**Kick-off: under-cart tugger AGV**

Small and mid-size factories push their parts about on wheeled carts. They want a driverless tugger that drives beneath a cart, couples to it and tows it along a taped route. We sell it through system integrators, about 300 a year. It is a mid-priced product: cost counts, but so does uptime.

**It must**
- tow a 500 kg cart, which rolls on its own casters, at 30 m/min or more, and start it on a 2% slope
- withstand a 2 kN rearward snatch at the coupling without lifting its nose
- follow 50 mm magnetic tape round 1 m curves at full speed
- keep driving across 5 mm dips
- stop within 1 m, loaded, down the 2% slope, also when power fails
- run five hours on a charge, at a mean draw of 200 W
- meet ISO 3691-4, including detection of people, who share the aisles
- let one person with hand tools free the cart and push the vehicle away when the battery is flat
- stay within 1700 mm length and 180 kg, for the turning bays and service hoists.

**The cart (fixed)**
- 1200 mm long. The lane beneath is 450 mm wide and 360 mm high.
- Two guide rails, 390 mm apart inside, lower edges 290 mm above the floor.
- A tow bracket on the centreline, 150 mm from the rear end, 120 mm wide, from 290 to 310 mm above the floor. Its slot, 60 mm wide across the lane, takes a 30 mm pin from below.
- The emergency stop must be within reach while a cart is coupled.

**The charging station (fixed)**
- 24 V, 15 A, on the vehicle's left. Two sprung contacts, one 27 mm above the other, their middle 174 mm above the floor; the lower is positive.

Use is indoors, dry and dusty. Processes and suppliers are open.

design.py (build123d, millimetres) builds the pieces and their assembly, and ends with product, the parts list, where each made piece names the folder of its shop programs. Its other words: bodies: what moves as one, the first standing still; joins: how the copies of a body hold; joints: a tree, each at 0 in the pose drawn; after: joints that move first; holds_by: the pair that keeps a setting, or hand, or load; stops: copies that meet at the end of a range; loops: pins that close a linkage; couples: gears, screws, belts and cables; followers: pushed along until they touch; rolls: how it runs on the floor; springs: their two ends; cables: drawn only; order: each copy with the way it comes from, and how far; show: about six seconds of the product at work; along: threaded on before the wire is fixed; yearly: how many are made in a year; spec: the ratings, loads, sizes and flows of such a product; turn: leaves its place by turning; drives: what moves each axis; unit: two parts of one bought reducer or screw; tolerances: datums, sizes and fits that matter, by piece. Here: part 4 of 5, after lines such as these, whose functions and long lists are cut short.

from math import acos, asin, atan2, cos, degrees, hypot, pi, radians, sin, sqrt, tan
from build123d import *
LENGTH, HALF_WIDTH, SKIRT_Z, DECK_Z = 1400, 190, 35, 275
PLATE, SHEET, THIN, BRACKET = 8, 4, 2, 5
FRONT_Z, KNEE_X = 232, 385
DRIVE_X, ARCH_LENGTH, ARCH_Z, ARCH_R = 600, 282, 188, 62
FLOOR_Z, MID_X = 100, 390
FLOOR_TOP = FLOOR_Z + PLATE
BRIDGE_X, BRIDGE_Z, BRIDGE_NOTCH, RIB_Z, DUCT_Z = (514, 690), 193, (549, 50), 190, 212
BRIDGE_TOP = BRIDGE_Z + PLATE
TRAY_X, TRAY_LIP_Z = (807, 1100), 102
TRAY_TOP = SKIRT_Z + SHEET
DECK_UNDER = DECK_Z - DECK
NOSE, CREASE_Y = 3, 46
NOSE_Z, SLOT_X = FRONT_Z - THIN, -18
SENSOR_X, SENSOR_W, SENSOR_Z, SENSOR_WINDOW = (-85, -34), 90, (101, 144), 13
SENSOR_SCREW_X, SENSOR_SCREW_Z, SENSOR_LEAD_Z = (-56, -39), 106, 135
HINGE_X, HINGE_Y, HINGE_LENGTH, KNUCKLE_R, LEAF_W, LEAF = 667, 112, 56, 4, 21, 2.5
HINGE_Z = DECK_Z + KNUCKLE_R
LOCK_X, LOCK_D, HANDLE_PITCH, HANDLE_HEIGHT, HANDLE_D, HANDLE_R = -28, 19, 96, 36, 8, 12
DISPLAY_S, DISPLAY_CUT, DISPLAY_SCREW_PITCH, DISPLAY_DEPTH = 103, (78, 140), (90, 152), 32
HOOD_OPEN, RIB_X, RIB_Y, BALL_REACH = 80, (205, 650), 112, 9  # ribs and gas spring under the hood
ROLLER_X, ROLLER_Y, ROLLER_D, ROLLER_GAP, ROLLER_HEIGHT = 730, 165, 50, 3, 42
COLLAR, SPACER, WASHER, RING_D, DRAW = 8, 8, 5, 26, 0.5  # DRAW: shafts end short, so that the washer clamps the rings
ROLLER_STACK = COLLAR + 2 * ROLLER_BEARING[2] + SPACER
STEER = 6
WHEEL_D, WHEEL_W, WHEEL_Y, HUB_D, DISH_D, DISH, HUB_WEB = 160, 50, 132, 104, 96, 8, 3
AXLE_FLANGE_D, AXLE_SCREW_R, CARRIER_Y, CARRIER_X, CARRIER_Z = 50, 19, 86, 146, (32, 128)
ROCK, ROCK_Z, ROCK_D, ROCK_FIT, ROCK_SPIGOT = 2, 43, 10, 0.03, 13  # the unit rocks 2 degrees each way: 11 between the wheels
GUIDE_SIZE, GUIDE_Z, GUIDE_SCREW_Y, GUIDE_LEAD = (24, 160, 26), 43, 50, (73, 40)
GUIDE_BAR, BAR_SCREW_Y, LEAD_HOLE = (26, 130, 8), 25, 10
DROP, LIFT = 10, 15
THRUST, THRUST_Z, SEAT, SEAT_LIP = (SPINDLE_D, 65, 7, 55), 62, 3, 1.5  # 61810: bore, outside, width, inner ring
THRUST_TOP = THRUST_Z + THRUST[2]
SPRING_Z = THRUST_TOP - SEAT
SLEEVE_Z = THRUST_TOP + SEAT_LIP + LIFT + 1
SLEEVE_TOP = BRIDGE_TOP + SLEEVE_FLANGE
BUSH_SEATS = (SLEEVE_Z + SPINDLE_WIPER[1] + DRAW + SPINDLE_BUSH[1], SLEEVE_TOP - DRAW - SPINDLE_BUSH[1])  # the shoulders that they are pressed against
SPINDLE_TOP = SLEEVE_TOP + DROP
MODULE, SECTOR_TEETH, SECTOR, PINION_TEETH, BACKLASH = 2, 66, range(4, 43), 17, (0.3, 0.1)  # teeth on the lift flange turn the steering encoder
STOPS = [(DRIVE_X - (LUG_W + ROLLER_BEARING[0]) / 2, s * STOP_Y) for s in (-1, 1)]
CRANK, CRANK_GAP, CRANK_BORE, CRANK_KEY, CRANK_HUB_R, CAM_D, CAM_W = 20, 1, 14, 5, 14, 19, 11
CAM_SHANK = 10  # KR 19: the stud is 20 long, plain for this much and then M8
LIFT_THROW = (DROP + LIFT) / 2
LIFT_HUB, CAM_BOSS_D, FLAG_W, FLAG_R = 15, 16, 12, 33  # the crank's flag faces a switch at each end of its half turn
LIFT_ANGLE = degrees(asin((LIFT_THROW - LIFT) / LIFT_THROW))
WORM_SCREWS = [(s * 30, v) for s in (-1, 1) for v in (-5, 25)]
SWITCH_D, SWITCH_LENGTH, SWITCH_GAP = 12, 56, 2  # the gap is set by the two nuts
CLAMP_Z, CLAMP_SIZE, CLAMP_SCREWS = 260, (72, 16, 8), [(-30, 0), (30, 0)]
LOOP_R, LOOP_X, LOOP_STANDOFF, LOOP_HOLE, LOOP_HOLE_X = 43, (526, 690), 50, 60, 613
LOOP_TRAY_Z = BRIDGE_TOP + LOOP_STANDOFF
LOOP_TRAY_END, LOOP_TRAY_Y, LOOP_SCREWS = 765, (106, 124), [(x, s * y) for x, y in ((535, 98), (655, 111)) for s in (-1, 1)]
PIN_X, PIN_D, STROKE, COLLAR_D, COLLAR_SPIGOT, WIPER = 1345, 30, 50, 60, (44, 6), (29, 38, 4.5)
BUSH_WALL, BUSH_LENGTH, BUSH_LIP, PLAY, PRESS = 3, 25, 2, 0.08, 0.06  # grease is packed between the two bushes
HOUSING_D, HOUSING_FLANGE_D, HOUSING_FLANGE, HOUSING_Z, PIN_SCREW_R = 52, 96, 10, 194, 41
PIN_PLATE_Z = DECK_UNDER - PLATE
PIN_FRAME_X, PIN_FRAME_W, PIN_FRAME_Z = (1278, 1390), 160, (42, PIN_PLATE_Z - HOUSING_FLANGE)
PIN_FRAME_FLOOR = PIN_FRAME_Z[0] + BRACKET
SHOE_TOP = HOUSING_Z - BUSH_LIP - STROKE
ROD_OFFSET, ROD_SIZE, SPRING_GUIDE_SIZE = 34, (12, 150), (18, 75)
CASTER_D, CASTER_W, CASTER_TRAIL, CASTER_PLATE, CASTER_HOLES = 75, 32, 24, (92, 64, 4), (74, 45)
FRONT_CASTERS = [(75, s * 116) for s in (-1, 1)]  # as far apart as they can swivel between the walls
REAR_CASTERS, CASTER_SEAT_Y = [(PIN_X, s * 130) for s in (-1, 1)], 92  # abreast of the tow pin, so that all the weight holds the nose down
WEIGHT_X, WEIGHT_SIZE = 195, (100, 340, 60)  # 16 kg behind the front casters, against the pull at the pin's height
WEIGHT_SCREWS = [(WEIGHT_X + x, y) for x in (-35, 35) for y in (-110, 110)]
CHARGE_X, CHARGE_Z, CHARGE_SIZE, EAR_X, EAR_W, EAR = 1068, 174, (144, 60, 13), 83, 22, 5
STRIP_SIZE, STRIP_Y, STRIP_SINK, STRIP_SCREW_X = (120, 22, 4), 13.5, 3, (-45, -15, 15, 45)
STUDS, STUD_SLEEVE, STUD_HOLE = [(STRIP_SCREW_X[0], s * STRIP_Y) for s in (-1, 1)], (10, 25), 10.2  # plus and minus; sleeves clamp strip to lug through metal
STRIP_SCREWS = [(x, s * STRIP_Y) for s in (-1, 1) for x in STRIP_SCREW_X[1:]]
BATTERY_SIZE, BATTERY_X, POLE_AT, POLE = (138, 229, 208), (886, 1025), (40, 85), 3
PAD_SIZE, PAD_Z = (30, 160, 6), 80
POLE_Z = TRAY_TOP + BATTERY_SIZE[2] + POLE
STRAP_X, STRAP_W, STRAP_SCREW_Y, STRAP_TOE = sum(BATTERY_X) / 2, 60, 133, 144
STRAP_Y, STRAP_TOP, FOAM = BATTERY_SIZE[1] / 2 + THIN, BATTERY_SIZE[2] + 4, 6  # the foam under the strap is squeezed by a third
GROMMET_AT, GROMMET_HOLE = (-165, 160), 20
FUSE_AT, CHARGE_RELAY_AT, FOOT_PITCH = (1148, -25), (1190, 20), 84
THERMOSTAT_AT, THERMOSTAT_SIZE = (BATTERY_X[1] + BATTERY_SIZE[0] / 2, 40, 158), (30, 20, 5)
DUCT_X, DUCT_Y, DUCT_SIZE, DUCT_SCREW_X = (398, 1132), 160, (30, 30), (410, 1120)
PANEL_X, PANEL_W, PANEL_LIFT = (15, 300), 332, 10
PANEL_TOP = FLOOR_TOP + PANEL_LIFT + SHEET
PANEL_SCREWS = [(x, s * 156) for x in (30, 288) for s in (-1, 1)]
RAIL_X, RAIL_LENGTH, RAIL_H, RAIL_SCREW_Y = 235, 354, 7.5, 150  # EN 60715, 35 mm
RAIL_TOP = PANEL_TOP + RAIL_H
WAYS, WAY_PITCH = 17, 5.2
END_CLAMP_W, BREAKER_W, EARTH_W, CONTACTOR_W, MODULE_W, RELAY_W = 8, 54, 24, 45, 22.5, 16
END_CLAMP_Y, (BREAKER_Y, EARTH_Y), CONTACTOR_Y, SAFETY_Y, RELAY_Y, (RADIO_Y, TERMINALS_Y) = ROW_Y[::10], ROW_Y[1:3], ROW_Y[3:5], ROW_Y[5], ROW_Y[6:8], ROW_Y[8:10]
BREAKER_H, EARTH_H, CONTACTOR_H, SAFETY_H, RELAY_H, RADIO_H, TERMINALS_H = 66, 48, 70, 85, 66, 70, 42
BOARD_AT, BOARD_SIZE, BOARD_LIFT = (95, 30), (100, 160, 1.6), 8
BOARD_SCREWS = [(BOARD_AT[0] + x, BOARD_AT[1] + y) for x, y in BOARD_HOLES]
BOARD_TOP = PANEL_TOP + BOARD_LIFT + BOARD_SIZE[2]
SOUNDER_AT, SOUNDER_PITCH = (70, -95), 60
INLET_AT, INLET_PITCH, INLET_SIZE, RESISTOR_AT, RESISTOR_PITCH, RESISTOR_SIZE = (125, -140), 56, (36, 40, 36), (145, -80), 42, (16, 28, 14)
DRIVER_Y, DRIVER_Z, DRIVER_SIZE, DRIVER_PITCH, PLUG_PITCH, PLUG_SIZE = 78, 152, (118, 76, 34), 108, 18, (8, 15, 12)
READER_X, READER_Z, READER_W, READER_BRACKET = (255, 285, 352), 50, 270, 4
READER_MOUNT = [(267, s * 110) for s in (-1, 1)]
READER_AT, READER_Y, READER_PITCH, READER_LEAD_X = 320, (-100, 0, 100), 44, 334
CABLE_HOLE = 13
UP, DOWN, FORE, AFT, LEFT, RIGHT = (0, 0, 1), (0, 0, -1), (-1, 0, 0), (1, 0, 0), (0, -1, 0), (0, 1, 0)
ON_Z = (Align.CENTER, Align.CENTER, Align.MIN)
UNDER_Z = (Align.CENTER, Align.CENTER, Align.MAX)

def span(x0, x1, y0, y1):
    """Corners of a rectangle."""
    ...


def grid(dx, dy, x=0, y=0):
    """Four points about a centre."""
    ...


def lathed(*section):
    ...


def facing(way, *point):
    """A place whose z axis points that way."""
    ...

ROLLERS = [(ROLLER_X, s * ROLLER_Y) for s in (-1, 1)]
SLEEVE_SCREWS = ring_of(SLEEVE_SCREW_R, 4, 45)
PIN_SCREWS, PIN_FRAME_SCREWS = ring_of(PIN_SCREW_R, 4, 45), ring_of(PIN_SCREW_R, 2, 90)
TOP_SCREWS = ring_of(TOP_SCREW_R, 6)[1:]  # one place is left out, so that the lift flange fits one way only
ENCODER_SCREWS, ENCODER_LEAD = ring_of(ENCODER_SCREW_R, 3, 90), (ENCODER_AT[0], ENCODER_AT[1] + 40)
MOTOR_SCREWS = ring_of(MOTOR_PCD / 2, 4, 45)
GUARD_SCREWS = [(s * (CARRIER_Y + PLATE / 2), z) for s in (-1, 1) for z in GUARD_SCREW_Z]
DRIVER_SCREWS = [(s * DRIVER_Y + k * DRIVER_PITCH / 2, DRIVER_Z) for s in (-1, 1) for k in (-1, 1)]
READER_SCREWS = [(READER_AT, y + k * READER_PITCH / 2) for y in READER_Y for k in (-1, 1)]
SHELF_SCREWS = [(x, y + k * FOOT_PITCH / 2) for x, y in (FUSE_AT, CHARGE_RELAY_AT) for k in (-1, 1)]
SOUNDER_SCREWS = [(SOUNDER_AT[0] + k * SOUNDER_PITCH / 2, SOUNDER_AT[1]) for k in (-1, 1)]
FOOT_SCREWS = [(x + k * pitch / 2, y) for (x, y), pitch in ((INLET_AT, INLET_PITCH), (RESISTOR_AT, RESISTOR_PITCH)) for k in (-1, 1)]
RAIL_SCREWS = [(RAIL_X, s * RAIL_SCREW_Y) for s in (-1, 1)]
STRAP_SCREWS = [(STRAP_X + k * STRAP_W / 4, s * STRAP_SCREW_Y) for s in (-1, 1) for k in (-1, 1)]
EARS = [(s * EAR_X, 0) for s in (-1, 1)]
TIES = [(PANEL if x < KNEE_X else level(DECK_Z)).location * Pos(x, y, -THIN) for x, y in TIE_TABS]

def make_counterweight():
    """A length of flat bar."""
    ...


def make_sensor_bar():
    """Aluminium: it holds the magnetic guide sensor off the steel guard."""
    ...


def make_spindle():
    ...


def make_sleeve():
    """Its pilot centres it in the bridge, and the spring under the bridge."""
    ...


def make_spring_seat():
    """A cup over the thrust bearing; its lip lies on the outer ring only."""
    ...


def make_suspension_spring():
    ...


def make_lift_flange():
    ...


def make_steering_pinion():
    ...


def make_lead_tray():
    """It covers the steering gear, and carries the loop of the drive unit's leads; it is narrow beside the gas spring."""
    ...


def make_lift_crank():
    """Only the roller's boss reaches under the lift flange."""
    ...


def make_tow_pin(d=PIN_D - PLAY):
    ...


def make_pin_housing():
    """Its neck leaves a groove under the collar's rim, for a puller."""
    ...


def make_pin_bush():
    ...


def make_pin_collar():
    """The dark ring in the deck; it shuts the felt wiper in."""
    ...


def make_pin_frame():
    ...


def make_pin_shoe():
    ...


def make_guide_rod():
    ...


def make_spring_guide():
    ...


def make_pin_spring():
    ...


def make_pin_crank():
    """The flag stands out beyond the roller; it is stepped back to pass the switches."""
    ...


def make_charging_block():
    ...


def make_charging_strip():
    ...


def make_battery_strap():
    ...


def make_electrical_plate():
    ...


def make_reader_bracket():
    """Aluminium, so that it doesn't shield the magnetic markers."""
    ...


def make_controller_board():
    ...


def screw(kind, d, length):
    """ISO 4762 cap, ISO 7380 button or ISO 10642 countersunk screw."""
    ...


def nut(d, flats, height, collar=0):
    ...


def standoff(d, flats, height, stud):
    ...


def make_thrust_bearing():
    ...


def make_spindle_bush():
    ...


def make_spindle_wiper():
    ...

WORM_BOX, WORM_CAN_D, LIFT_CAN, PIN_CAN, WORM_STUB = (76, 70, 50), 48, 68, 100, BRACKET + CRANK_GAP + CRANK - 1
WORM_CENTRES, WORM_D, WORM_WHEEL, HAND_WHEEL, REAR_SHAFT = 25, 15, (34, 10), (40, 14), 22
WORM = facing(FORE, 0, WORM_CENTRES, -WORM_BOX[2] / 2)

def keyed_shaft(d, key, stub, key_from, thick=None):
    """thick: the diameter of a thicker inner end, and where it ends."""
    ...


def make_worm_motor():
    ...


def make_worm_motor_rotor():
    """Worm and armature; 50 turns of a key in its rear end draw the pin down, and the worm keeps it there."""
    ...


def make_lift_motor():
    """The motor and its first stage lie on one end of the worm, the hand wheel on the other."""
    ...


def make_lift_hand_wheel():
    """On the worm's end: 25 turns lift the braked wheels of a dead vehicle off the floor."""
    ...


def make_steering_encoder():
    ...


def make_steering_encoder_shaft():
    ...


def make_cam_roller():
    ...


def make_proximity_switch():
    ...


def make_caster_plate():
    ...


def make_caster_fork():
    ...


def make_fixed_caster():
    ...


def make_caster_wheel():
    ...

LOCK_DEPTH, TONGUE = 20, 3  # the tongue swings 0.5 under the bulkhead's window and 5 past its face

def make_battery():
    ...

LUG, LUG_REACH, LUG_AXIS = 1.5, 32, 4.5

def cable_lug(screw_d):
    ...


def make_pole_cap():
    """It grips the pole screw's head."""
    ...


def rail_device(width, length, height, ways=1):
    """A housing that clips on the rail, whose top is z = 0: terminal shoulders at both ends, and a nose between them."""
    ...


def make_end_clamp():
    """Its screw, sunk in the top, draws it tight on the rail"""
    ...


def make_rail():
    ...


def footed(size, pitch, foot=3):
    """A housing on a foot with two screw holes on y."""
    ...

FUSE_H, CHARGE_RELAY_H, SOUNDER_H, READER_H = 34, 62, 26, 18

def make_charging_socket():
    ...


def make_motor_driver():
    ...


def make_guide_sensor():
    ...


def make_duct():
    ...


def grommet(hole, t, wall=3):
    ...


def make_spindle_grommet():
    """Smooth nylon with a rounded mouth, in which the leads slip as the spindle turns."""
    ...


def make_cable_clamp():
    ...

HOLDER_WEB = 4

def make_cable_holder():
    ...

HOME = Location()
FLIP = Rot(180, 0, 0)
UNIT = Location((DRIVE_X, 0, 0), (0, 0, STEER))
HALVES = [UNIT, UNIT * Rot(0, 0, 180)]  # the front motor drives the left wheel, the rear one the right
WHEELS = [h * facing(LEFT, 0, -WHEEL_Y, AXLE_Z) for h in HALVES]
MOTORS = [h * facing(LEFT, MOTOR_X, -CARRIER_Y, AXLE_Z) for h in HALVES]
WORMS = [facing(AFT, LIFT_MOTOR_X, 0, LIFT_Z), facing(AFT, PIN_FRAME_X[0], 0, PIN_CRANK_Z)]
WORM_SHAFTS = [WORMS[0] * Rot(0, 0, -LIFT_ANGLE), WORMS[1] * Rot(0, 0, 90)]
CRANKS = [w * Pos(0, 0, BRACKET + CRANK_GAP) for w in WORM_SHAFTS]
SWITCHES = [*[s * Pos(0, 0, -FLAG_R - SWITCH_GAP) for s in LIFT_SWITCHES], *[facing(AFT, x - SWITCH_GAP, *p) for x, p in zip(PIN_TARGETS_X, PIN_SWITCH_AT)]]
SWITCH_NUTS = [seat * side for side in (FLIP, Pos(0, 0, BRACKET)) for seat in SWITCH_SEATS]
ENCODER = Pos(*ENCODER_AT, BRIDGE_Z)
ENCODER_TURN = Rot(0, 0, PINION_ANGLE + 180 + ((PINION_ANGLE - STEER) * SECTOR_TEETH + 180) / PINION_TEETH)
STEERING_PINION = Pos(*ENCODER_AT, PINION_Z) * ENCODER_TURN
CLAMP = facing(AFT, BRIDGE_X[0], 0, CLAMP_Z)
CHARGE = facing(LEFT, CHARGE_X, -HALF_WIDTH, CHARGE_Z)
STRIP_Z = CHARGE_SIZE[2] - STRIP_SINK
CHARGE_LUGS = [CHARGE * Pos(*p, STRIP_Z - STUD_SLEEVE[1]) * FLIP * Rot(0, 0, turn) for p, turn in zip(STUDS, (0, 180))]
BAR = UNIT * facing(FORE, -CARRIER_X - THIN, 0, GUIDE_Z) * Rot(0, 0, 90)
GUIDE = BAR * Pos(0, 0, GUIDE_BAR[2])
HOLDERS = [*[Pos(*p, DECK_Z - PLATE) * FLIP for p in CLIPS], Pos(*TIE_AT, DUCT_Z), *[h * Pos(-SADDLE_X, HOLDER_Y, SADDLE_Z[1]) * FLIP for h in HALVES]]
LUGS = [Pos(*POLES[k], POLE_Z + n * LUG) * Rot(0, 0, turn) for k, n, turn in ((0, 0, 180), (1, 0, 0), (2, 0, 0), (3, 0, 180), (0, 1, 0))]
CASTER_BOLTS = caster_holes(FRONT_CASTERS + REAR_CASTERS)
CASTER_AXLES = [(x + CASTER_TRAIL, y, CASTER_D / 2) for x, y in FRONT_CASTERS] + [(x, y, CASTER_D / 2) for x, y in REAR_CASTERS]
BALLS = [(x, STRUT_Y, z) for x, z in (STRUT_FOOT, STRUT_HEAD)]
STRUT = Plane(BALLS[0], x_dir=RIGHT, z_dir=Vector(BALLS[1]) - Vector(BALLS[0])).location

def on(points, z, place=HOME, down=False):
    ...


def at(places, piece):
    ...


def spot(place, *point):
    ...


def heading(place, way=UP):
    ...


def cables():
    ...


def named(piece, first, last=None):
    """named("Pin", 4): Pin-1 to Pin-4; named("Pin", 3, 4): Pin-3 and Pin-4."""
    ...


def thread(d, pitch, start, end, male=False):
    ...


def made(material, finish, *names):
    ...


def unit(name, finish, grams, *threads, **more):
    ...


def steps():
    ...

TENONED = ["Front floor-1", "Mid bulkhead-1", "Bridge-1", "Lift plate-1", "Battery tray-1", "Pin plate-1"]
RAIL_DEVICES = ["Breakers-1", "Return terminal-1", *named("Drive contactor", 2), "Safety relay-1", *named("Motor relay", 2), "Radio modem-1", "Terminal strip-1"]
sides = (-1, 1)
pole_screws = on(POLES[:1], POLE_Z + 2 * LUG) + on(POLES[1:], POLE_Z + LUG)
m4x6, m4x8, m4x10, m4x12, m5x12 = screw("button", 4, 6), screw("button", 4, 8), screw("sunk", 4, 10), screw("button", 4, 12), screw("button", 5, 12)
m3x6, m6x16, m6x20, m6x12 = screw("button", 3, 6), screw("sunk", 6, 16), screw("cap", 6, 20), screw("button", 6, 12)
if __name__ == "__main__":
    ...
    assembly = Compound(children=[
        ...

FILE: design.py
        *at([h * facing(FORE, -CARRIER_X - THIN, *p) for h in HALVES for p in GUARD_SCREWS], screw("button", 5, 10)),  # Guard screw, thread lock
        BAR * make_sensor_bar(),  # Sensor bar-1
        *at(on([(0, s * BAR_SCREW_Y) for s in sides], -THIN, BAR, True), m4x8),  # Bar screw
        UNIT * facing(FORE, -CARRIER_X, *GUIDE_LEAD) * grommet(LEAD_HOLE, THIN, 2),  # Guard grommet-1
        GUIDE * make_guide_sensor(),  # Guide sensor-1
        *at(on([(0, s * GUIDE_SCREW_Y) for s in sides], GUIDE_SIZE[0], GUIDE), screw("cap", 4, 30)),  # Guide screw
        UNIT * make_spindle(),  # Spindle-1
        UNIT * Pos(0, 0, THRUST_Z) * make_thrust_bearing(),  # Thrust bearing-1
        UNIT * Pos(0, 0, THRUST_TOP) * make_spring_seat(),  # Spring seat-1
        UNIT * Pos(0, 0, SPRING_Z) * make_suspension_spring(),  # Suspension spring-1
        Pos(DRIVE_X, 0, BRIDGE_TOP) * make_sleeve(),  # Sleeve-1
        *at([Pos(DRIVE_X, 0, z) * turn for z, turn in zip(BUSH_SEATS, (FLIP, HOME))], make_spindle_bush()),  # Spindle bush
        Pos(DRIVE_X, 0, SLEEVE_Z) * make_spindle_wiper(),  # Spindle wiper-1
        *at(on(SLEEVE_SCREWS, SLEEVE_TOP, Pos(DRIVE_X, 0)), m6x16),  # Sleeve screw
        UNIT * Pos(0, 0, SPINDLE_TOP) * make_lift_flange(),  # Lift flange-1
        *at(on(TOP_SCREWS, SPINDLE_TOP + PLATE, UNIT), screw("sunk", 5, 16)),  # Flange screw
        UNIT * Pos(0, 0, SPINDLE_TOP) * make_spindle_grommet(),  # Spindle grommet-1
        *at(on(STOPS, BRIDGE_TOP + ROLLER_STACK - DRAW), screw("cap", 8, 50)),  # Stop screw
        ENCODER * make_steering_encoder(),  # Steering encoder-1
        ENCODER * ENCODER_TURN * make_steering_encoder_shaft(),  # Steering encoder shaft-1
        *at(on(ENCODER_SCREWS, PLATE, ENCODER), m4x12),  # Encoder screw
        STEERING_PINION * make_steering_pinion(),  # Steering pinion-1
        CLAMP * make_cable_clamp(),  # Cable clamp-1
        *at(on(CLAMP_SCREWS, CLAMP_SIZE[2], CLAMP), m4x12),  # Clamp screw
        *at(on(LOOP_SCREWS, BRIDGE_TOP), standoff(4, 7, LOOP_STANDOFF, 6)),  # Tray standoff
        Pos(0, 0, LOOP_TRAY_Z) * make_lead_tray(),  # Lead tray-1
        Pos(LOOP_HOLE_X, 0, LOOP_TRAY_Z) * grommet(LOOP_HOLE, THIN),  # Tray grommet-1
        *at(on(LOOP_SCREWS, LOOP_TRAY_Z + THIN), m4x8),  # Tray screw, thread lock
        WORMS[0] * make_lift_motor(),  # Lift motor-1
        WORM_SHAFTS[0] * keyed_shaft(CRANK_BORE, CRANK_KEY, WORM_STUB - CRANK + LIFT_HUB, BRACKET + CRANK_GAP, (WORM_WHEEL[0], WORM_WHEEL[1] - 30)),  # Lift motor shaft-1
        WORMS[0] * WORM * make_lift_hand_wheel(),  # Lift hand wheel-1
        WORMS[1] * make_worm_motor(),  # Worm motor-1
        WORM_SHAFTS[1] * keyed_shaft(CRANK_BORE, CRANK_KEY, WORM_STUB, BRACKET + CRANK_GAP, (WORM_WHEEL[0], WORM_WHEEL[1] - 30)),  # Worm motor shaft-1
        WORMS[1] * WORM * make_worm_motor_rotor(),  # Worm motor rotor-1
        *at([p for w in WORMS for p in on(WORM_SCREWS, BRACKET, w)], m6x16),  # Worm screw
        CRANKS[0] * make_lift_crank(),  # Lift crank-1
        CRANKS[1] * make_pin_crank(),  # Pin crank-1
        *at([c * Pos(-throw, 0, CRANK) for c, throw in zip(CRANKS, (LIFT_THROW, STROKE / 2))], make_cam_roller()),  # Cam roller
        *at(SWITCHES, make_proximity_switch()),  # Proximity switch
        *at(SWITCH_NUTS, nut(SWITCH_D, 17, 4)),  # Switch nut
        Pos(PIN_X, 0) * make_pin_frame(),  # Pin frame-1
        Pos(PIN_X, 0, PIN_PLATE_Z) * make_pin_housing(),  # Pin housing-1
        *at([Pos(PIN_X, 0, HOUSING_Z) * FLIP, Pos(PIN_X, 0, DECK_UNDER - COLLAR_SPIGOT[1] - BUSH_LIP)], make_pin_bush()),  # Pin bush
        Pos(PIN_X, 0, DECK_UNDER - COLLAR_SPIGOT[1]) * lathed(*span(*WIPER[:2], 0, WIPER[2])),  # Wiper ring-1
        Pos(PIN_X, 0, DECK_UNDER) * make_pin_collar(),  # Pin collar-1
        *at(on(PIN_FRAME_SCREWS, PIN_FRAME_Z[1] - BRACKET, Pos(PIN_X, 0), True), screw("cap", 6, 12)),  # Pin frame screw
        *at(on(PIN_SCREWS, DECK_UNDER, Pos(PIN_X, 0)), screw("button", 6, 16)),  # Housing screw
        Pos(PIN_X, 0, SHOE_TOP) * make_tow_pin(),  # Tow pin-1
        Pos(PIN_X, 0, SHOE_TOP) * make_pin_shoe(),  # Pin shoe-1
        Pos(PIN_X, 0, SHOE_TOP - PLATE) * FLIP * screw("cap", 8, 20),  # Shoe screw-1
        Pos(PIN_X, 0, PIN_FRAME_FLOOR) * make_pin_spring(),  # Pin spring-1
        Pos(PIN_X, 0, PIN_FRAME_FLOOR) * make_spring_guide(),  # Spring guide-1
        Pos(PIN_X + ROD_OFFSET, 0, PIN_FRAME_FLOOR) * make_guide_rod(),  # Guide rod-1
        *at(on([(PIN_X, 0), (PIN_X + ROD_OFFSET, 0)], PIN_FRAME_Z[0], down=True), m6x16),  # Rod screw
        *at([p * Rot(0, 0, 90) for p in on(FRONT_CASTERS, FLOOR_Z)], make_caster_plate()),  # Caster plate
        *at(on(FRONT_CASTERS, FLOOR_Z), make_caster_fork()),  # Caster fork
        *at(on(REAR_CASTERS, FLOOR_Z), make_fixed_caster()),  # Fixed caster
        *at([facing(LEFT, *p) for p in CASTER_AXLES[:2]], make_caster_wheel()),  # Caster wheel
        *at([facing(LEFT, *p) for p in CASTER_AXLES[2:]], make_caster_wheel()),  # Fixed caster wheel
        *at(on(CASTER_BOLTS, FLOOR_Z - CASTER_PLATE[2], down=True), screw("cap", 8, 16)),  # Caster screw
        Pos(WEIGHT_X, 0, FLOOR_Z) * make_counterweight(),  # Counterweight-1
        *at(on(WEIGHT_SCREWS, FLOOR_TOP), screw("cap", 8, 25)),  # Weight screw, thread lock
        CHARGE * make_charging_block(),  # Charging block-1
        *at(on([(0, s * STRIP_Y) for s in sides], STRIP_Z, CHARGE), make_charging_strip()),  # Charging strip
        *at(on(STRIP_SCREWS, STRIP_Z + STRIP_SIZE[2], CHARGE), screw("sunk", 5, 16)),  # Strip screw
        *at(on(STUDS, STRIP_Z + STRIP_SIZE[2], CHARGE), screw("sunk", 5, 40)),  # Terminal screw
        *at(on(STUDS, STRIP_Z, CHARGE, True), lathed(*span(5.3, STUD_SLEEVE[0], 0, STUD_SLEEVE[1]))),  # Terminal sleeve
        *at(CHARGE_LUGS, cable_lug(5)),  # Charging lug
        *at([p * Pos(0, 0, LUG) for p in CHARGE_LUGS], nut(5, 8, 4.7, 1.5)),  # Terminal nut
        *at(on(EARS, EAR, CHARGE), m5x12),  # Ear screw, thread lock
        *at([Pos(x, 0, TRAY_TOP) * Rot(0, 0, turn) for x, turn in zip(BATTERY_X, (180, 0))], make_battery()),  # Battery
        facing(AFT, *THERMOSTAT_AT) * Box(*THERMOSTAT_SIZE, align=ON_Z),  # Battery thermostat-1
        Pos(STRAP_X, 0, TRAY_TOP) * make_battery_strap(),  # Battery strap-1
        Pos(STRAP_X, 0, TRAY_TOP + STRAP_TOP) * Box(STRAP_W, 200, FOAM, align=UNDER_Z),  # Strap pad-1
        *at(on(STRAP_SCREWS, TRAY_TOP + THIN), m6x12),  # Strap screw, thread lock
        *at(on(STRAP_SCREWS, SKIRT_Z, down=True), lathed((6, -0.9), (8.7, -0.9), (8.7, 0), (11, 0), (11, 4), (6, 4))),  # Clinch nut
        *at(LUGS, cable_lug(6)),  # Cable lug
        *at(pole_screws, screw("cap", 6, 12)),  # Pole screw
        *at(pole_screws, make_pole_cap()),  # Pole cap
        Pos(*FUSE_AT, FLOOR_TOP) * footed((30, 64, FUSE_H), FOOT_PITCH),  # Main fuse-1
        Pos(*CHARGE_RELAY_AT, FLOOR_TOP) * footed((48, 60, CHARGE_RELAY_H), FOOT_PITCH),  # Charging contactor-1
        *at(on(SHELF_SCREWS, FLOOR_TOP + 3), m4x8),  # Shelf screw
        facing(AFT, TRAY_X[1], *GROMMET_AT) * grommet(GROMMET_HOLE, SHEET),  # Grommet-1
        *at(on([(READER_LEAD_X, y) for y in READER_Y], FLOOR_Z) + on([ENCODER_LEAD], BRIDGE_Z), grommet(CABLE_HOLE, PLATE)),  # Floor grommet
        facing(AFT, SLOT_X, 0, SENSOR_LEAD_Z) * grommet(CABLE_HOLE, NOSE),  # Nose grommet-1
        *at([facing(way, x, 0, PAD_Z) for way, x in ((AFT, TRAY_X[0] + SHEET), (FORE, TRAY_X[1]))], Box(PAD_SIZE[1], PAD_SIZE[0], PAD_SIZE[2], align=ON_Z)),  # Battery pad
        *at(on([(0, s * DUCT_Y) for s in sides], DUCT_Z), make_duct()),  # Cable duct
        *at(on([(x, s * DUCT_Y) for s in sides for x in DUCT_SCREW_X], DUCT_Z + 2), m4x8),  # Duct screw
        *at(HOLDERS, make_cable_holder()),  # Cable holder
        *at([p * Pos(0, 0, HOLDER_WEB) for p in HOLDERS], screw("button", 3, 8)),  # Holder screw
        *at(on(PANEL_SCREWS, FLOOR_TOP), standoff(4, 7, PANEL_LIFT, 6)),  # Panel standoff
        Pos(0, 0, PANEL_TOP) * make_electrical_plate(),  # Electrical plate-1
        *at(on(PANEL_SCREWS, PANEL_TOP), screw("button", 4, 10)),  # Standoff screw, thread lock
        Pos(RAIL_X, 0, PANEL_TOP) * make_rail(),  # Rail-1
        *at(on(RAIL_SCREWS, PANEL_TOP + 1), m4x6),  # Panel screw, thread lock
        Pos(RAIL_X, BREAKER_Y, RAIL_TOP) * rail_device(BREAKER_W, 82, BREAKER_H, 3),  # Breakers-1
        Pos(RAIL_X, EARTH_Y, RAIL_TOP) * rail_device(EARTH_W, 60, EARTH_H, 2),  # Return terminal-1
        *at(on([(RAIL_X, y) for y in CONTACTOR_Y], RAIL_TOP), rail_device(CONTACTOR_W, 78, CONTACTOR_H)),  # Drive contactor

        Pos(RAIL_X, SAFETY_Y, RAIL_TOP) * rail_device(MODULE_W, 99, SAFETY_H),  # Safety relay-1
        *at(on([(RAIL_X, y) for y in RELAY_Y], RAIL_TOP), rail_device(RELAY_W, 76, RELAY_H)),  # Motor relay
        Pos(RAIL_X, RADIO_Y, RAIL_TOP) * rail_device(MODULE_W, 90, RADIO_H),  # Radio modem-1
        Pos(RAIL_X, TERMINALS_Y, RAIL_TOP) * rail_device(WAYS * WAY_PITCH, 60, TERMINALS_H, WAYS),  # Terminal strip-1
        *at(on([(RAIL_X, y) for y in END_CLAMP_Y], RAIL_TOP), make_end_clamp()),  # End clamp
        *at(on(BOARD_SCREWS, PANEL_TOP), standoff(3, 5.5, BOARD_LIFT, 4)),  # Board standoff
        Pos(*BOARD_AT, PANEL_TOP + BOARD_LIFT) * make_controller_board(),  # Controller board-1
        *at(on(BOARD_SCREWS, BOARD_TOP), m3x6),  # Board screw
        Pos(*SOUNDER_AT, PANEL_TOP) * Rot(0, 0, 90) * footed((46, 46, SOUNDER_H), SOUNDER_PITCH),  # Sounder-1
        *at(on(SOUNDER_SCREWS, PANEL_TOP + 3), m4x8),  # Sounder screw
        Pos(*INLET_AT, PANEL_TOP) * Rot(0, 0, 90) * make_charging_socket(),  # Charging socket-1
        Pos(*RESISTOR_AT, PANEL_TOP) * Rot(0, 0, 90) * footed(RESISTOR_SIZE, RESISTOR_PITCH),  # Precharge resistor-1
        *at(on(FOOT_SCREWS, PANEL_TOP + 3), m4x8),  # Foot screw
        *at([facing(FORE, MID_X, s * DRIVER_Y, DRIVER_Z) * Rot(0, 0, 90) for s in sides], make_motor_driver()),  # Motor driver
        *at([facing(FORE, MID_X - 3, *p) for p in DRIVER_SCREWS], m4x8),  # Driver screw
        HOME * make_reader_bracket(),  # Reader bracket-1
        *at(on(READER_MOUNT, FLOOR_Z - READER_BRACKET, down=True), m4x8),  # Reader mount screw, thread lock
        *at(on([(READER_AT, y) for y in READER_Y[::2]], READER_Z, down=True), footed((44, 30, READER_H), READER_PITCH)),  # Marker reader
        Pos(READER_AT, READER_Y[1], READER_Z) * FLIP * footed((54, 32, READER_H), READER_PITCH),  # Tag reader-1
        *at(on(READER_SCREWS, READER_Z - 3, down=True), m4x8),  # Reader screw
    ])

WHITE, BLUE, BLACK, ZINC, S235 = "#f1f3f6 paint", "#2c56a8 paint", "black paint", "zinc steel", "mild steel S235"
DRIVE_MOTOR = "brushless gear motor 24 V 200 W, 10 N m at 150 rpm after its 20:1 gearhead, 90 mm, Hall encoder, spring brake 1 N m"
WORM_MOTOR = "motor 24 V 30 W with suppression on a self-locking worm gearbox 100:1, 15 rpm 6 N m, rear shaft with a 5 mm hexagon socket"  # the pin's spring asks 2 N m
LIFT_MOTOR = "motor 24 V 40 W with suppression on a self-locking worm gearbox (10:1, then 50:1), 6 rpm 20 N m, 1500 N radial load, hand wheel on the worm"  # the lift asks 12 N m
STEERING_ENCODER = "absolute multi-turn shaft encoder 42 mm, ball bearings, sealed, CAN, 24 V 1 W"
SWIVEL_CASTER, FIXED_CASTER = "swivel caster 75 x 32 polyurethane, 24 mm trail, ball bearings, 120 kg", "fixed caster 75 x 32 polyurethane, ball bearings, 120 kg"
TEXT_PANEL, HINGE, LOCK = "text display with keypad and clear cover, 24 V 3 W", "stainless butt hinge 56 x 42", "quarter-turn cam lock 19 mm with detent"
GAS_SPRING, STOP_BUTTON = "gas spring 6/15, 250 N, 120 stroke, damped, with ball joints M6", "emergency stop button 22 mm, 40 mm mushroom, twist release, two NC contacts"
LED_LAMP, OBSTACLE = "oval LED lamp 24 V 4 W", "infrared obstacle sensor 24 V 3 W, 3 m, two fields"
SCREWS = {  # those on the drive unit, the cranks, the pin unit, the casters and the rollers, and the ball studs, are all set with medium thread lock
    "ISO7380 M3x6": ["Lamp screw", "Display screw", "Board screw"], "ISO7380 M3x8": ["Holder screw"], "ISO7380 M4x6": ["Panel screw, thread lock"],
    "ISO7380 M4x8": ["Sensor screw, thread lock", "Tongue screw", "Shelf screw", "Duct screw", "Sounder screw", "Foot screw", "Driver screw", "Reader screw", "Reader mount screw, thread lock", "Bar screw",
                     "Tray screw, thread lock"],
    "ISO7380 M4x10": ["Handle screw, thread lock", "Standoff screw, thread lock"], "ISO7380 M4x12": ["Bracket screw", "Encoder screw", "Clamp screw"],
    "ISO7380 M5x10": ["Guard screw, thread lock"], "ISO7380 M5x12": ["Ear screw, thread lock"],
    "ISO7380 M6x12": ["Nose screw, thread lock", "Strap screw, thread lock"], "ISO7380 M6x16": ["Housing screw"],
    "ISO10642 M4x10": ["Hinge screw", "Deck screw"], "ISO10642 M5x16": ["Strip screw", "Flange screw"], "ISO10642 M5x40": ["Terminal screw"],
    "ISO10642 M6x16": ["Sleeve screw", "Worm screw", "Rod screw"], "ISO10642 M8x20": ["Axle screw"], "ISO10642 M8x55": ["Roller screw"],
    "ISO4762 M4x30": ["Guide screw"], "ISO4762 M5x45": ["Hub screw, thread lock"], "ISO4762 M6x12": ["Pole screw", "Pin frame screw"], "ISO4762 M6x20": ["Saddle screw", "Stub screw"],
    "ISO4762 M8x16": ["Caster screw"], "ISO4762 M8x20": ["Shoe screw"], "ISO4762 M8x25": ["Weight screw, thread lock"], "ISO4762 M8x50": ["Stop screw"], "ISO4017 M8x20": ["Motor screw"], "ISO7089 M8": ["Motor washer"],
    "ISO4026 M4x5": ["Set screw"], "ISO4032 M4": ["Hinge nut"], "CLINCH M6": ["Clinch nut"],
    "ISO10511 M4": ["Bracket nut"], "ISO7040 M5": ["Terminal nut"],
    "BEARING 6204": ["Wheel bearing inner", "Wheel bearing outer"], "BEARING 6004": ["Roller bearing inner", "Roller bearing outer"],
}
SCREW_FINISH = {**dict.fromkeys(("Hub screw, thread lock", "Ear screw, thread lock", "Set screw", "Roller bearing outer"), "blackened steel"), **dict.fromkeys(("Strip screw", "Terminal screw"), "brass")}
BARREL = thread(22, 1, (0, 0, -2), (0, 0, -14), True)
WALLS = ["Left wall-1", "Right wall-1"]
CROSS_MEMBERS = [*TENONED, "Front bulkhead-1", "Roller plate-1", "Tail wall-1"]
WELDS = [
    *[(wall, member) for wall in WALLS for member in CROSS_MEMBERS], *zip(WALLS, named("Deck ledge", 2)), *zip(WALLS * 3, named("Hood rest", 6)),
    ("Front floor-1", "Front bulkhead-1"), ("Front floor-1", "Mid bulkhead-1"), ("Bridge-1", "Lift plate-1"), ("Bridge-1", "Strut bracket-1"), ("Tail shelf-1", "Battery tray-1"), ("Pin plate-1", "Tail wall-1"),
    *[(plate, tab) for plate in ("Bridge-1", "Lift plate-1") for tab in named("Switch tab", 2)], *zip(WALLS + ["Tail wall-1"] * 2, named("Caster seat", 2) * 2),
    *[(cheek, f"{piece}-1") for cheek in named("Nose cheek", 2) for piece in ("Nose channel", "Lip band", "Brow band", "Nose floor", "Nose top")],
    *zip(sorted(named("Nose cheek", 2) * 2), named("Nose tab", 4)),
    ("Lip band-1", "Nose channel-1"), ("Lip band-1", "Nose floor-1"), ("Brow band-1", "Nose channel-1"), ("Brow band-1", "Nose top-1"),
    *[("Hood-1", piece) for piece in named("Hood rib", 2) + named("Tie tab", len(TIES))], *zip(sorted(named("Chain guard", 2) * 2), named("Chain cover", 4)),
]
PRESSED = [
    *[("Spindle-1", pin) for pin in named("Rock pin", 2)], *zip(named("Saddle", 2), named("Rock bush", 2)),
    *[("Sleeve-1", piece) for piece in (*named("Spindle bush", 2), "Spindle wiper-1")], *[("Pin housing-1", piece) for piece in (*named("Pin bush", 2), "Pin collar-1")],
    *[("Battery tray-1", clinch) for clinch in named("Clinch nut", 4)], *zip(named("Pole screw", 4), named("Pole cap", 4)),
    *[(f"{seat}-{(k + 1) // 2}", f"{kind} bearing outer-{k}") for seat, kind in (("Wheel hub", "Wheel"), ("Guide roller", "Roller")) for k in range(1, 5)],
]
SIDE_NAMES = list(enumerate(("left", "right"), 1))


def fits(*faces):
    """Each face is a point on it, its ISO 286 band about the size as drawn, and its Ra."""
    return {"general": "ISO 2768-mK", "features": [{"at": list(point), "size": band, "ra": ra} for point, band, ra in faces]}


def hinge(name, carrier, point, axis, **more):
    return {"name": name, "type": "hinge", "on": carrier, "moves": name, "at": list(point), "axis": list(axis), **more}


product = {
    "name": "Under-cart tugger AGV (automated guided vehicle, wheeled mobile robot)",
    "yearly": 300,
    "pieces": {
        **made(S235, WHITE, "Left wall", "Right wall", "Front bulkhead", "Front floor", "Mid bulkhead", "Bridge", "Lift plate", "Switch tab", "Roller plate", "Battery tray", "Tail shelf",
               "Caster seat", "Strut bracket", "Pin plate", "Tail wall", "Deck ledge", "Hood rest", "Nose cheek", "Nose channel", "Lip band", "Brow band", "Nose floor", "Nose top", "Nose tab", "Deck"),
        **made("steel DC01", WHITE, "Sensor bracket"),
        **made("steel DC01", BLUE, "Hood"),
        **made(S235, BLUE, "Hood rib", "Tie tab"),
        **made("steel DC01", BLACK, "Chain guard", "Chain cover"),
        **made("steel DC01", ZINC, "Battery strap"),
        **made("aluminium 5052-H32", "aluminium", "Electrical plate", "Reader bracket", "Sensor bar", "Lead tray"),
        **made("stainless steel 304", "stainless steel", "Handle", "Guide roller"),
        **made(S235, BLACK, "Carrier side", "Saddle", "Counterweight"),
        **made(S235, ZINC, "Lift flange", "Pin frame", "Pin shoe"),
        **made("free-cutting steel 11SMnPb30", ZINC, "End washer", "Guide rod", "Spring guide"),
        **made("free-cutting steel 11SMnPb30", "blackened steel", "Post", "Bearing spacer", "Axle spacer"),
        **made("steel C45", "blackened steel", "Wheel sprocket", "Motor sprocket", "Axle", "Rock pin", "Sleeve", "Spring seat", "Pin housing", "Pin collar", "Lift crank", "Pin crank"),
        **made("aluminium 6061-T6", BLACK, "Wheel hub"),
        **made("steel C45", "chrome", "Spindle", "Tow pin"),
        **made("phosphor bronze", "bronze", "Pin bush"),
        **made("spring steel", "blackened steel", "Suspension spring", "Pin spring"),
        **made("rubber NR", "#2b2b2d rubber", "Tyre"),
        **made("acetal (POM)", "black plastic", "Charging block", "Steering pinion"),
        **made("copper", "copper", "Charging strip"),
        **made("FR4", "green plastic", "Controller board"),
        **{name: {"bought": size, "finish": SCREW_FINISH.get(name, "steel" if "BEARING" in size else ZINC)} for size, names in SCREWS.items() for name in names},
        "Drive motor": unit(DRIVE_MOTOR, BLACK, 4300, *[thread(8, 1.25, (*p, 0), (*p, -16)) for p in MOTOR_SCREWS]),
        "Drive motor shaft": unit(DRIVE_MOTOR, "steel", 100),
        "Worm motor": unit(WORM_MOTOR, "grey paint", 1150, *[thread(6, 1, (*p, 0), (*p, -14)) for p in WORM_SCREWS]),
        "Worm motor shaft": unit(WORM_MOTOR, "steel", 120), "Worm motor rotor": unit(WORM_MOTOR, "steel", 250),
        "Lift motor": unit(LIFT_MOTOR, "grey paint", 1600, *[thread(6, 1, (*p, 0), (*p, -14)) for p in WORM_SCREWS]),
        "Lift motor shaft": unit(LIFT_MOTOR, "steel", 120), "Lift hand wheel": unit(LIFT_MOTOR, "#c0281e plastic", 110),
        "Steering encoder": unit(STEERING_ENCODER, "aluminium", 130, *[thread(4, 0.7, (*p, 0), (*p, -6)) for p in ENCODER_SCREWS]),
        "Steering encoder shaft": unit(STEERING_ENCODER, "stainless steel", 25),
        "Chain": unit("roller chain ISO 606 06B-1, 9.525 mm pitch, 40 links, 381 mm long", "blackened steel", 160),
        "Thrust bearing": unit("sealed deep groove ball bearing 61810-2RS, 50 x 65 x 7", "steel", 52),
        "Spindle bush": unit("PTFE-lined wrapped steel bush ISO 3547, 50 x 55 x 20", "tin", 62),
        "Rock bush": unit("PTFE-lined wrapped steel bush with flange ISO 3547, bore 10, 12 long", "tin", 4),
        "Spindle wiper": unit("NBR rod wiper in a steel case, 50 x 58 x 4", "black rubber", 6, material="rubber"),
        "Cam roller": unit("needle cam follower KR 19", "steel", 30, thread(8, 1.25, (0, 0, -CAM_SHANK), (0, 0, -CRANK), True)),
        "Proximity switch": unit("inductive proximity switch M12, 24 V PNP, 4 mm", "chrome", 30, thread(SWITCH_D, 1, (0, 0, 0), (0, 0, -SWITCH_LENGTH), True)),
        "Switch nut": unit("lock nut M12x1", "chrome", 4, thread(SWITCH_D, 1, (0, 0, 0), (0, 0, 4))),
        "Caster plate": unit(SWIVEL_CASTER, ZINC, 250), "Caster fork": unit(SWIVEL_CASTER, ZINC, 300), "Caster wheel": unit(SWIVEL_CASTER, "#2b2b2d plastic", 180),
        "Fixed caster": unit(FIXED_CASTER, ZINC, 350), "Fixed caster wheel": unit(FIXED_CASTER, "#2b2b2d plastic", 180),
        "Hood leaf": unit(HINGE, "stainless steel", 25), "Frame leaf": unit(HINGE, "stainless steel", 35),
        "Gas spring rod": unit(GAS_SPRING, "steel", 45), "Gas spring tube": unit(GAS_SPRING, BLACK, 70),
        "Ball stud": unit(GAS_SPRING, ZINC, 9, thread(6, 1, (0, 0, BALL_REACH), (0, 0, BALL_REACH + 12), True)),
        "Lock body": unit(LOCK, "chrome", 25, thread(LOCK_D, 1, (0, 0, 0), (0, 0, 1 - LOCK_DEPTH), True)),
        "Lock core": unit(LOCK, "chrome", 20, thread(4, 0.7, (0, 0, DRAW - TONGUE - LOCK_DEPTH), (0, 0, 8 - LOCK_DEPTH))),
        "Lock nut": unit("nut M19x1 for a cam lock", ZINC, 5, thread(LOCK_D, 1, (0, 0, 0), (0, 0, 4))),
        "Lock tongue": unit("straight cam for a quarter-turn lock", ZINC, 16),
        "Antenna socket": unit("coaxial bulkhead socket", "black plastic", 6, thread(8, 0.75, (0, 0, 0), (0, 0, -14), True)),
        "Antenna nut": unit("panel nut M8x0.75", "brass", 1, thread(8, 0.75, (0, 0, 0), (0, 0, 2.5))),
        "Display": unit(TEXT_PANEL, "#8fb9c6 plastic", 330, *[thread(3, 0.5, (*p, 0), (*p, 6)) for p in grid(*DISPLAY_SCREW_PITCH)]),
        "Display face": unit(TEXT_PANEL, "#59666e plastic", 20), "Display cover": unit(TEXT_PANEL, "clear", 90, material="PC"),
        "Legend plate": unit("legend plate holder 22 mm", "black plastic", 3),
        "Stop button": unit(STOP_BUTTON, "#e03a34 plastic", 35, BARREL), "Stop contacts": unit(STOP_BUTTON, "dark grey plastic", 35, thread(22, 1, (0, 0, 0), (0, 0, -14))),
        "Key switch": unit("key operator 22 mm", "#3a3a3c plastic", 45, BARREL),
        "Start button": unit("push operator 22 mm", "#2f8a68 plastic", 20, BARREL),
        "Release button": unit("mushroom operator 22 mm", "#f57f20 plastic", 25, BARREL),
        "Service socket": unit("panel front 22 mm with a flip cap, for the programming plug", "#e4e4e6 plastic", 25, BARREL),
        "Contact block": unit("ring nut with contact block, 24 V 6 A", "dark grey plastic", 30, thread(22, 1, (0, 0, 0), (0, 0, -14))),
        "Service connector": unit("ring nut with RJ45 coupler", "dark grey plastic", 25, thread(22, 1, (0, 0, 0), (0, 0, -14))),
        "Lamp": unit(LED_LAMP, "#c4c1bf plastic", 70),
        "Obstacle sensor": unit(OBSTACLE, "#8d8d8a plastic", 190, *[thread(4, 0.7, (x, s * SENSOR_W / 2, SENSOR_SCREW_Z), (x, s * (SENSOR_W / 2 - 8), SENSOR_SCREW_Z))
                                                                      for s in (-1, 1) for x in SENSOR_SCREW_X]),
        "Sensor window": unit(OBSTACLE, "#121214 plastic", 30),
        "Guide sensor": unit("magnetic guide sensor, 16 points, CAN, 24 V 2 W", "black plastic", 180),
        "Marker reader": unit("magnetic marker sensor 24 V", "black plastic", 45), "Tag reader": unit("RFID tag reader, CAN, 24 V 2 W", "black plastic", 70),
        "Battery": unit("lithium iron phosphate battery 12.8 V 60 Ah for use in series, with 100 A protection board (BMS) and thermistor", "black plastic", 7500,
                        *[thread(6, 1, (POLE_AT[0], s * POLE_AT[1], POLE_Z - TRAY_TOP), (POLE_AT[0], s * POLE_AT[1], POLE_Z - TRAY_TOP - 12)) for s in (-1, 1)]),
        "Cable lug": unit("cable lug 10 mm2 M6", "tin", 6), "Charging lug": unit("cable lug 10 mm2 M5", "tin", 6),
        "Terminal sleeve": unit("brass spacer 5.3 x 10 x 25", "brass", 12),
        "Pole cap": unit("insulating cap for an M6 battery screw", "black rubber", 4, material="rubber"),
        "Main fuse": unit("fuse holder with a 60 A fuse, 32 V", "black plastic", 70),
        "Charging contactor": unit("DC contactor 24 V 80 A", "dark grey plastic", 320),
        "Breakers": unit("three DC circuit breakers on a busbar, 24 V: 40 A, 4 A and 4 A", "light grey plastic", 330),
        "Return terminal": unit("distribution terminal block 0 V, 76 A", "#3b6fc4 plastic", 70),
        "Drive contactor": unit("two-pole DC contactor 24 V 63 A with a mirror contact", "dark grey plastic", 380),
        "Precharge resistor": unit("wirewound resistor 47 ohm 25 W in an aluminium housing", "aluminium", 15),
        "Charging socket": unit("keyed two-pole battery socket 24 V 50 A, shrouded", "#c0281e plastic", 60),
        "Battery thermostat": unit("self-adhesive thermostat, opens at 45 C, 24 V 2 A", "grey plastic", 6),
        "Safety relay": unit("two-channel safety relay 24 V 2 W with three input circuits, three 6 A safety outputs (two timed) and a feedback loop", "#f2c200 plastic", 190),
        "Motor relay": unit("reversing relay module 24 V 10 A", "#3c9a55 plastic", 70),
        "Radio modem": unit("radio modem 24 V 2 W with an antenna lead", "dark grey plastic", 150),
        "Terminal strip": unit("terminal strip, 17 four-level blocks 5.2 wide, 24 V 10 A", "grey plastic", 250),
        "End clamp": unit("screw-down end clamp for a 35 mm top-hat rail", "grey plastic", 14),
        "Motor driver": unit("brushless motor driver 24 V 15 A, 30 A peak, CAN, low-side brake output, keyed plugs", "black paint", 330),
        "Sounder": unit("sounder 24 V 1 W", "black plastic", 40),
        "Rail": unit("top-hat rail EN 60715 35 x 7.5", ZINC, 118),
        "Cable duct": unit("slotted wiring duct 30 x 30", "grey plastic", 130, material="PVC"),
        "Grommet": unit("grommet for a 20 mm hole", "black rubber", 3, material="rubber"),
        "Floor grommet": unit("grommet for a 13 mm hole in 8 mm plate", "black rubber", 1, material="rubber"),
        "Nose grommet": unit("grommet for a 13 mm hole in 3 mm sheet", "black rubber", 1, material="rubber"),
        "Guard grommet": unit("grommet for a 10 mm hole in 2 mm sheet", "black rubber", 1, material="rubber"),
        "Spindle grommet": unit("nylon snap bushing with a rounded mouth, for a 25 mm hole in 8 mm plate", "black plastic", 2, material="PA6"),
        "Tray grommet": unit("grommet for a 60 mm hole in 2 mm sheet", "black rubber", 6, material="rubber"),
        "Wiper ring": unit("oiled felt washer 29 x 38 x 4.5", "dark grey plastic", 1, material="felt"),
        "Strap pad": unit("self-adhesive foam pad 200 x 60 x 6", "black rubber", 10, material="foam"),
        "Battery pad": unit("self-adhesive rubber pad 160 x 30 x 6", "black rubber", 35, material="rubber"),
        "Cable clamp": unit("split strain relief clamp for eleven leads", "black plastic", 10),
        "Cable tie": unit("cable tie 3.6 x 100", "black plastic", 0.5, material="PA6", flexible=True),
        "Cable holder": unit("screw-on cable tie mount", "black plastic", 3),
        "Panel standoff": unit("hexagon standoff M4 x 10, male-female", ZINC, 3, thread(4, 0.7, (0, 0, 0), (0, 0, -6), True), thread(4, 0.7, (0, 0, PANEL_LIFT), (0, 0, 2))),
        "Tray standoff": unit("hexagon standoff M4 x 50, male-female", ZINC, 13, thread(4, 0.7, (0, 0, 0), (0, 0, -6), True), thread(4, 0.7, (0, 0, LOOP_STANDOFF), (0, 0, LOOP_STANDOFF - 10))),
        "Board standoff": unit("hexagon standoff M3 x 8, male-female", "brass", 2, thread(3, 0.5, (0, 0, 0), (0, 0, -4), True), thread(3, 0.5, (0, 0, BOARD_LIFT), (0, 0, 2))),
    },
    "bodies": {
        "frame": WALLS,
        "spindle": ["Spindle-1", "Lift flange-1", "Spindle grommet-1", "Thrust bearing-1", "Spring seat-1", *named("Rock pin", 2), *named("Flange screw", 5)],
        "drive unit": [*[c for p in ("Saddle", "Rock bush", "Axle", "Carrier side", "Axle spacer", "Axle screw", "Bearing spacer", "End washer", "Drive motor", "Chain", "Chain guard", "Guide screw", "Bar screw")
                         for c in named(p, 2)], "Guide sensor-1", "Sensor bar-1", "Guard grommet-1", *named("Cable holder", 4, 5), *named("Holder screw", 4, 5),
                       *named("Chain cover", 4), *named("Wheel bearing inner", 4), *[c for p in ("Saddle screw", "Stub screw", "Motor screw", "Motor washer", "Guard screw, thread lock") for c in named(p, 8)]],
        "steering pinion": ["Steering pinion-1", "Steering encoder shaft-1", "Set screw-5"],
        **{f"{side} wheel": [f"Wheel hub-{k}", f"Tyre-{k}", f"Wheel sprocket-{k}", *named("Wheel bearing outer", 2 * k - 1, 2 * k), *named("Hub screw, thread lock", 6 * k - 5, 6 * k)] for k, side in SIDE_NAMES},
        **{f"{side} motor": [f"Drive motor shaft-{k}", f"Motor sprocket-{k}", f"Set screw-{k}"] for k, side in SIDE_NAMES},
        "lift crank": ["Lift motor shaft-1", "Lift crank-1", "Set screw-3", "Cam roller-1"],  # a cam roller's outer ring turns on its needles
        "hand wheel": ["Lift hand wheel-1"],
        "pin crank": ["Worm motor shaft-1", "Pin crank-1", "Set screw-4", "Cam roller-2"],
        "pin motor": ["Worm motor rotor-1"],
        "tow pin": ["Tow pin-1", "Pin shoe-1", "Shoe screw-1"],
        **{f"{side} roller": [f"Guide roller-{k}", *named("Roller bearing outer", 2 * k - 1, 2 * k)] for k, side in SIDE_NAMES},
        **{f"{side} caster": [f"Caster fork-{k}"] for k, side in SIDE_NAMES},
        **{f"{side} caster wheel": [f"Caster wheel-{k}"] for k, side in SIDE_NAMES},
        **{f"{side} tail wheel": [f"Fixed caster wheel-{k}"] for k, side in SIDE_NAMES},
        "hood": [*[f"{p}-1" for p in ("Hood", "Handle", "Lock body", "Lock nut", "Antenna socket", "Antenna nut", "Display", "Display face", "Display cover",
                                      "Stop button", "Stop contacts", "Key switch", "Start button", "Release button", "Service socket", "Service connector")],
                 *named("Handle screw, thread lock", 2), *named("Display screw", 4), *named("Legend plate", 4), *named("Contact block", 3), *named("Hood rib", 2), "Ball stud-2",
                 *named("Tie tab", len(TIES)), *named("Cable tie", len(TIES)), *named("Hood leaf", 2), *named("Hinge screw", 4), *named("Hinge nut", 4)],
        "gas spring": ["Gas spring rod-1"], "gas spring tube": ["Gas spring tube-1"],
        "lock": ["Lock core-1", "Lock tongue-1", "Tongue screw-1"],
    },
    "joins": [*[[*pair, "weld"] for pair in WELDS], *[[*pair, "press"] for pair in PRESSED],  # the welds are MIG, ground flush where they show
              *[[f"Tyre-{k}", f"Wheel hub-{k}", "overmould"] for k in (1, 2)], *[[device, "Rail-1", "snap"] for device in RAIL_DEVICES], *[[clamp, "Rail-1", "clamp"] for clamp in named("End clamp", 2)],
              ["Spindle grommet-1", "Lift flange-1", "snap"], *[[f"Cable tie-{k}", f"Tie tab-{k}", "tie"] for k in range(1, len(TIES) + 1)],
              *[[pad, "Battery tray-1", "glue"] for pad in named("Battery pad", 2)], ["Strap pad-1", "Battery strap-1", "glue"], ["Battery thermostat-1", "Battery-2", "glue"]],
    "joints": [
        # The casters hold 300 N sideways at the pin's height, so the controller keeps the sideways part of the pull under 250 N as the unit steers out.
        {"name": "suspension", "type": "turn-slide", "on": "frame", "moves": "spindle", "at": [DRIVE_X, 0, BRIDGE_Z], "axis": list(UP),
         "range": {"slide": [-DROP, LIFT], "turn": [-90 - STEER, 90 - STEER]}, "holds_by": "load"},
        # An uneven floor rocks the unit, so that both tyres bear alike; over a level one it has room to rock only when lifted.
        {"name": "axle rock", "type": "hinge", "on": "spindle", "moves": "drive unit", "at": [DRIVE_X, 0, ROCK_Z], "axis": list(heading(UNIT, AFT)), "range": [-ROCK, ROCK],
         "holds_by": "load", "after": {"lift crank": 100}},
        hinge("steering pinion", "frame", spot(ENCODER), UP),
        *[hinge(f"{side} wheel", "drive unit", spot(WHEELS[k - 1], 0, 0, WHEEL_W / 2), heading(UNIT, LEFT)) for k, side in SIDE_NAMES],
        *[hinge(f"{side} motor", "drive unit", spot(MOTORS[k - 1]), heading(UNIT, LEFT)) for k, side in SIDE_NAMES],
        hinge("lift crank", "frame", spot(WORMS[0]), FORE, range=[-90 - LIFT_ANGLE, 90 - LIFT_ANGLE]),
        hinge("hand wheel", "frame", spot(WORMS[0] * WORM), LEFT),
        hinge("pin crank", "frame", spot(WORMS[1]), FORE, range=[0, 180]),
        hinge("pin motor", "frame", spot(WORMS[1] * WORM), LEFT),
        {"name": "tow pin", "type": "slide", "on": "frame", "moves": "tow pin", "at": [PIN_X, 0, PIN_PLATE_Z], "axis": list(UP), "range": [0, STROKE]},
        *[hinge(f"{side} roller", "frame", (*ROLLERS[k - 1], DECK_Z + ROLLER_HEIGHT / 2), UP) for k, side in SIDE_NAMES],
        *[hinge(f"{side} caster", "frame", (*FRONT_CASTERS[k - 1], FLOOR_Z - 15), UP) for k, side in SIDE_NAMES],
        *[hinge(f"{side} caster wheel", f"{side} caster", CASTER_AXLES[k - 1], LEFT) for k, side in SIDE_NAMES],
        *[hinge(f"{side} tail wheel", "frame", CASTER_AXLES[k + 1], LEFT) for k, side in SIDE_NAMES],
        hinge("hood", "frame", (HINGE_X, 0, HINGE_Z), RIGHT, range=[0, HOOD_OPEN], after={"lock": 90}, holds_by=["Gas spring tube-1", "Gas spring rod-1"]),
        hinge("gas spring", "frame", BALLS[0], RIGHT),
        {"name": "gas spring tube", "type": "slide", "on": "gas spring", "moves": "gas spring tube", "at": list(BALLS[1]), "axis": list(heading(STRUT))},
        hinge("lock", "hood", (LOCK_X, 0, FRONT_Z), UP, range=[0, 90], holds_by=["Lock core-1", "Lock body-1"]),
    ],
    "loops": [{"between": ["gas spring tube", "hood"], "at": list(BALLS[1]), "axis": list(RIGHT)}],
    "stops": [
        {"joint": "suspension.turn", "at": -90 - STEER, "between": ["Lift flange-1", "Post-3"]}, {"joint": "suspension.turn", "at": 90 - STEER, "between": ["Lift flange-1", "Post-4"]},
        *[{"joint": "axle rock", "at": s * ROCK, "between": ["Saddle-1", "Spindle-1"]} for s in (-1, 1)],
        {"joint": "hood", "at": 0, "between": ["Hood-1", "Front bulkhead-1"]}, {"joint": "hood", "at": HOOD_OPEN, "between": ["Gas spring tube-1", "Gas spring rod-1"]},
    ],
    "couples": [
        *[{"follows": f"{side} motor", "drive": f"{side} wheel", "between": [f"Motor sprocket-{k}", f"Wheel sprocket-{k}"], "belt": f"Chain-{k}"} for k, side in SIDE_NAMES],
        {"follows": "steering pinion", "drive": "suspension.turn", "ratio": -SECTOR_TEETH / PINION_TEETH, "between": ["Steering pinion-1", "Lift flange-1"]},
        {"follows": "hand wheel", "drive": "lift crank", "ratio": 50, "between": ["Lift hand wheel-1", "Lift motor shaft-1"], "unit": True},
        {"follows": "pin motor", "drive": "pin crank", "ratio": 100, "between": ["Worm motor rotor-1", "Worm motor shaft-1"], "unit": True},
    ],
    "followers": [{"joint": "suspension.slide", "between": ["Lift flange-1", "Cam roller-1"], "toward": -1}, {"joint": "tow pin", "between": ["Pin shoe-1", "Cam roller-2"], "toward": 1}],
    "springs": [{"copy": "Suspension spring-1", "from": ["spindle", [DRIVE_X, 0, SPRING_Z]], "to": ["frame", [DRIVE_X, 0, BRIDGE_Z]]},
                {"copy": "Pin spring-1", "from": ["frame", [PIN_X, 0, PIN_FRAME_FLOOR]], "to": ["tow pin", [PIN_X, 0, SHOE_TOP - PLATE]]}],
    "rolls": {"along": list(FORE), "wheels": [*[[f"{side} wheel", f"Tyre-{k}"] for k, side in SIDE_NAMES], *[[f"{side} caster wheel", f"Caster wheel-{k}"] for k, side in SIDE_NAMES],
                                               *[[f"{side} tail wheel", f"Fixed caster wheel-{k}"] for k, side in SIDE_NAMES]]},
    "drives": [
        *[{"joint": f"{side} wheel", "by": [f"Drive motor-{k}", f"Drive motor shaft-{k}"], "rated": 20, "peak": 40, "speed": 450, "brake": True} for k, side in SIDE_NAMES],
        # the worm drives have no brake of their own: the worm locks itself
        {"joint": "lift crank", "by": ["Lift motor-1", "Lift motor shaft-1"], "rated": 20, "peak": 30, "speed": 36, "brake": True},
        {"joint": "pin crank", "by": ["Worm motor-1", "Worm motor shaft-1"], "rated": 6, "peak": 10, "speed": 90, "brake": True},
    ],
    # Supply: two 12.8 V 60 Ah LiFePO4 batteries in series, 24 V class, 1536 Wh, of which five hours at 200 W take 65%; 60 A main fuse, 10 mm2 leads.
    # Charging: the station gives 15 A (0.25 C) to the strips, which reach the fuse through the charging contactor; the battery thermostat lies in its coil's line.
    # A flat vehicle is charged by cable at the socket under the hood, through the 40 A breaker alone.
    # Drive rail: 24 V, 40 A breaker, the first poles of both drive contactors in series, a 6 mm2 pair to each driver; the second contactor closes 0.5 s late, and the resistor across it charges the drivers first.
    # Each driver feeds one motor by three loose 1.5 mm2 cores, and its Hall encoder by a 5 x 0.14 mm2 lead; each brake has a 2 x 0.34 mm2 lead of its own. All are torsion grade, and end in plugs.
    # Brakes: 24 V, 0.35 A each, from the control rail through the safety relay's third output to two terminals of the strip; each returns by its driver's signal lead and low-side output.
    # They have no supply from the drivers, so motors that are pushed round cannot hold them open.
    # Auxiliary rail: 24 V, 4 A breaker, the second poles of both contactors, two reversing relays for the lift motor (2.5 A) and the pin motor (2 A), which run in turn; the board switches their coils.
    # Control rail: 24 V, 4 A breaker, key switch, controller board (5 V 0.5 A and 3.3 V on it); it feeds lamps, sounder, sensors, radio, safety relay and the charging contactor's coil.
    # All rails come back through the return terminal; the frame carries no current.
    # The terminal strip gathers for the board: CAN (drivers, guide sensor, tag reader, steering encoder), RS-485 (display), and inputs (buttons, marker readers, five proximity switches).
    # Stop: the stop button (two channels), the obstacle sensor's near field and the bumper, where one is fitted, are wired to the safety relay itself; the board can only withhold its start.
    # Two outputs of the relay hold one contactor each, and either contactor cuts all four motors; their mirror contacts lie in the feedback loop, so a welded pole bars the next start.
    # The pin motor stops on the crank's two switches, wherever the pin is; the vehicle tows once the third tells that the pin has risen.
    # Without power a key through the right wall winds the pin down, and the cart is rolled off; then the hand wheel lifts the drive unit, so that the vehicle rolls on its casters.
    "cables": cables(),
    "order": steps(),
    "show": [
        {"move": {"roll": 500}, "seconds": 1.5}, {"move": {"pin crank": 180}, "seconds": 1}, {"light": True, "move": {"roll": 1100, "suspension.turn": -35}, "seconds": 1.5},
        {"move": {"suspension.turn": 0, "pin crank": 0}, "seconds": 1}, {"move": {"lift crank": 100}, "seconds": 1},
        {"move": {"axle rock": ROCK}, "seconds": 0.3}, {"move": {"lift crank": 0, "axle rock": 0}, "seconds": 0.5},
    ],
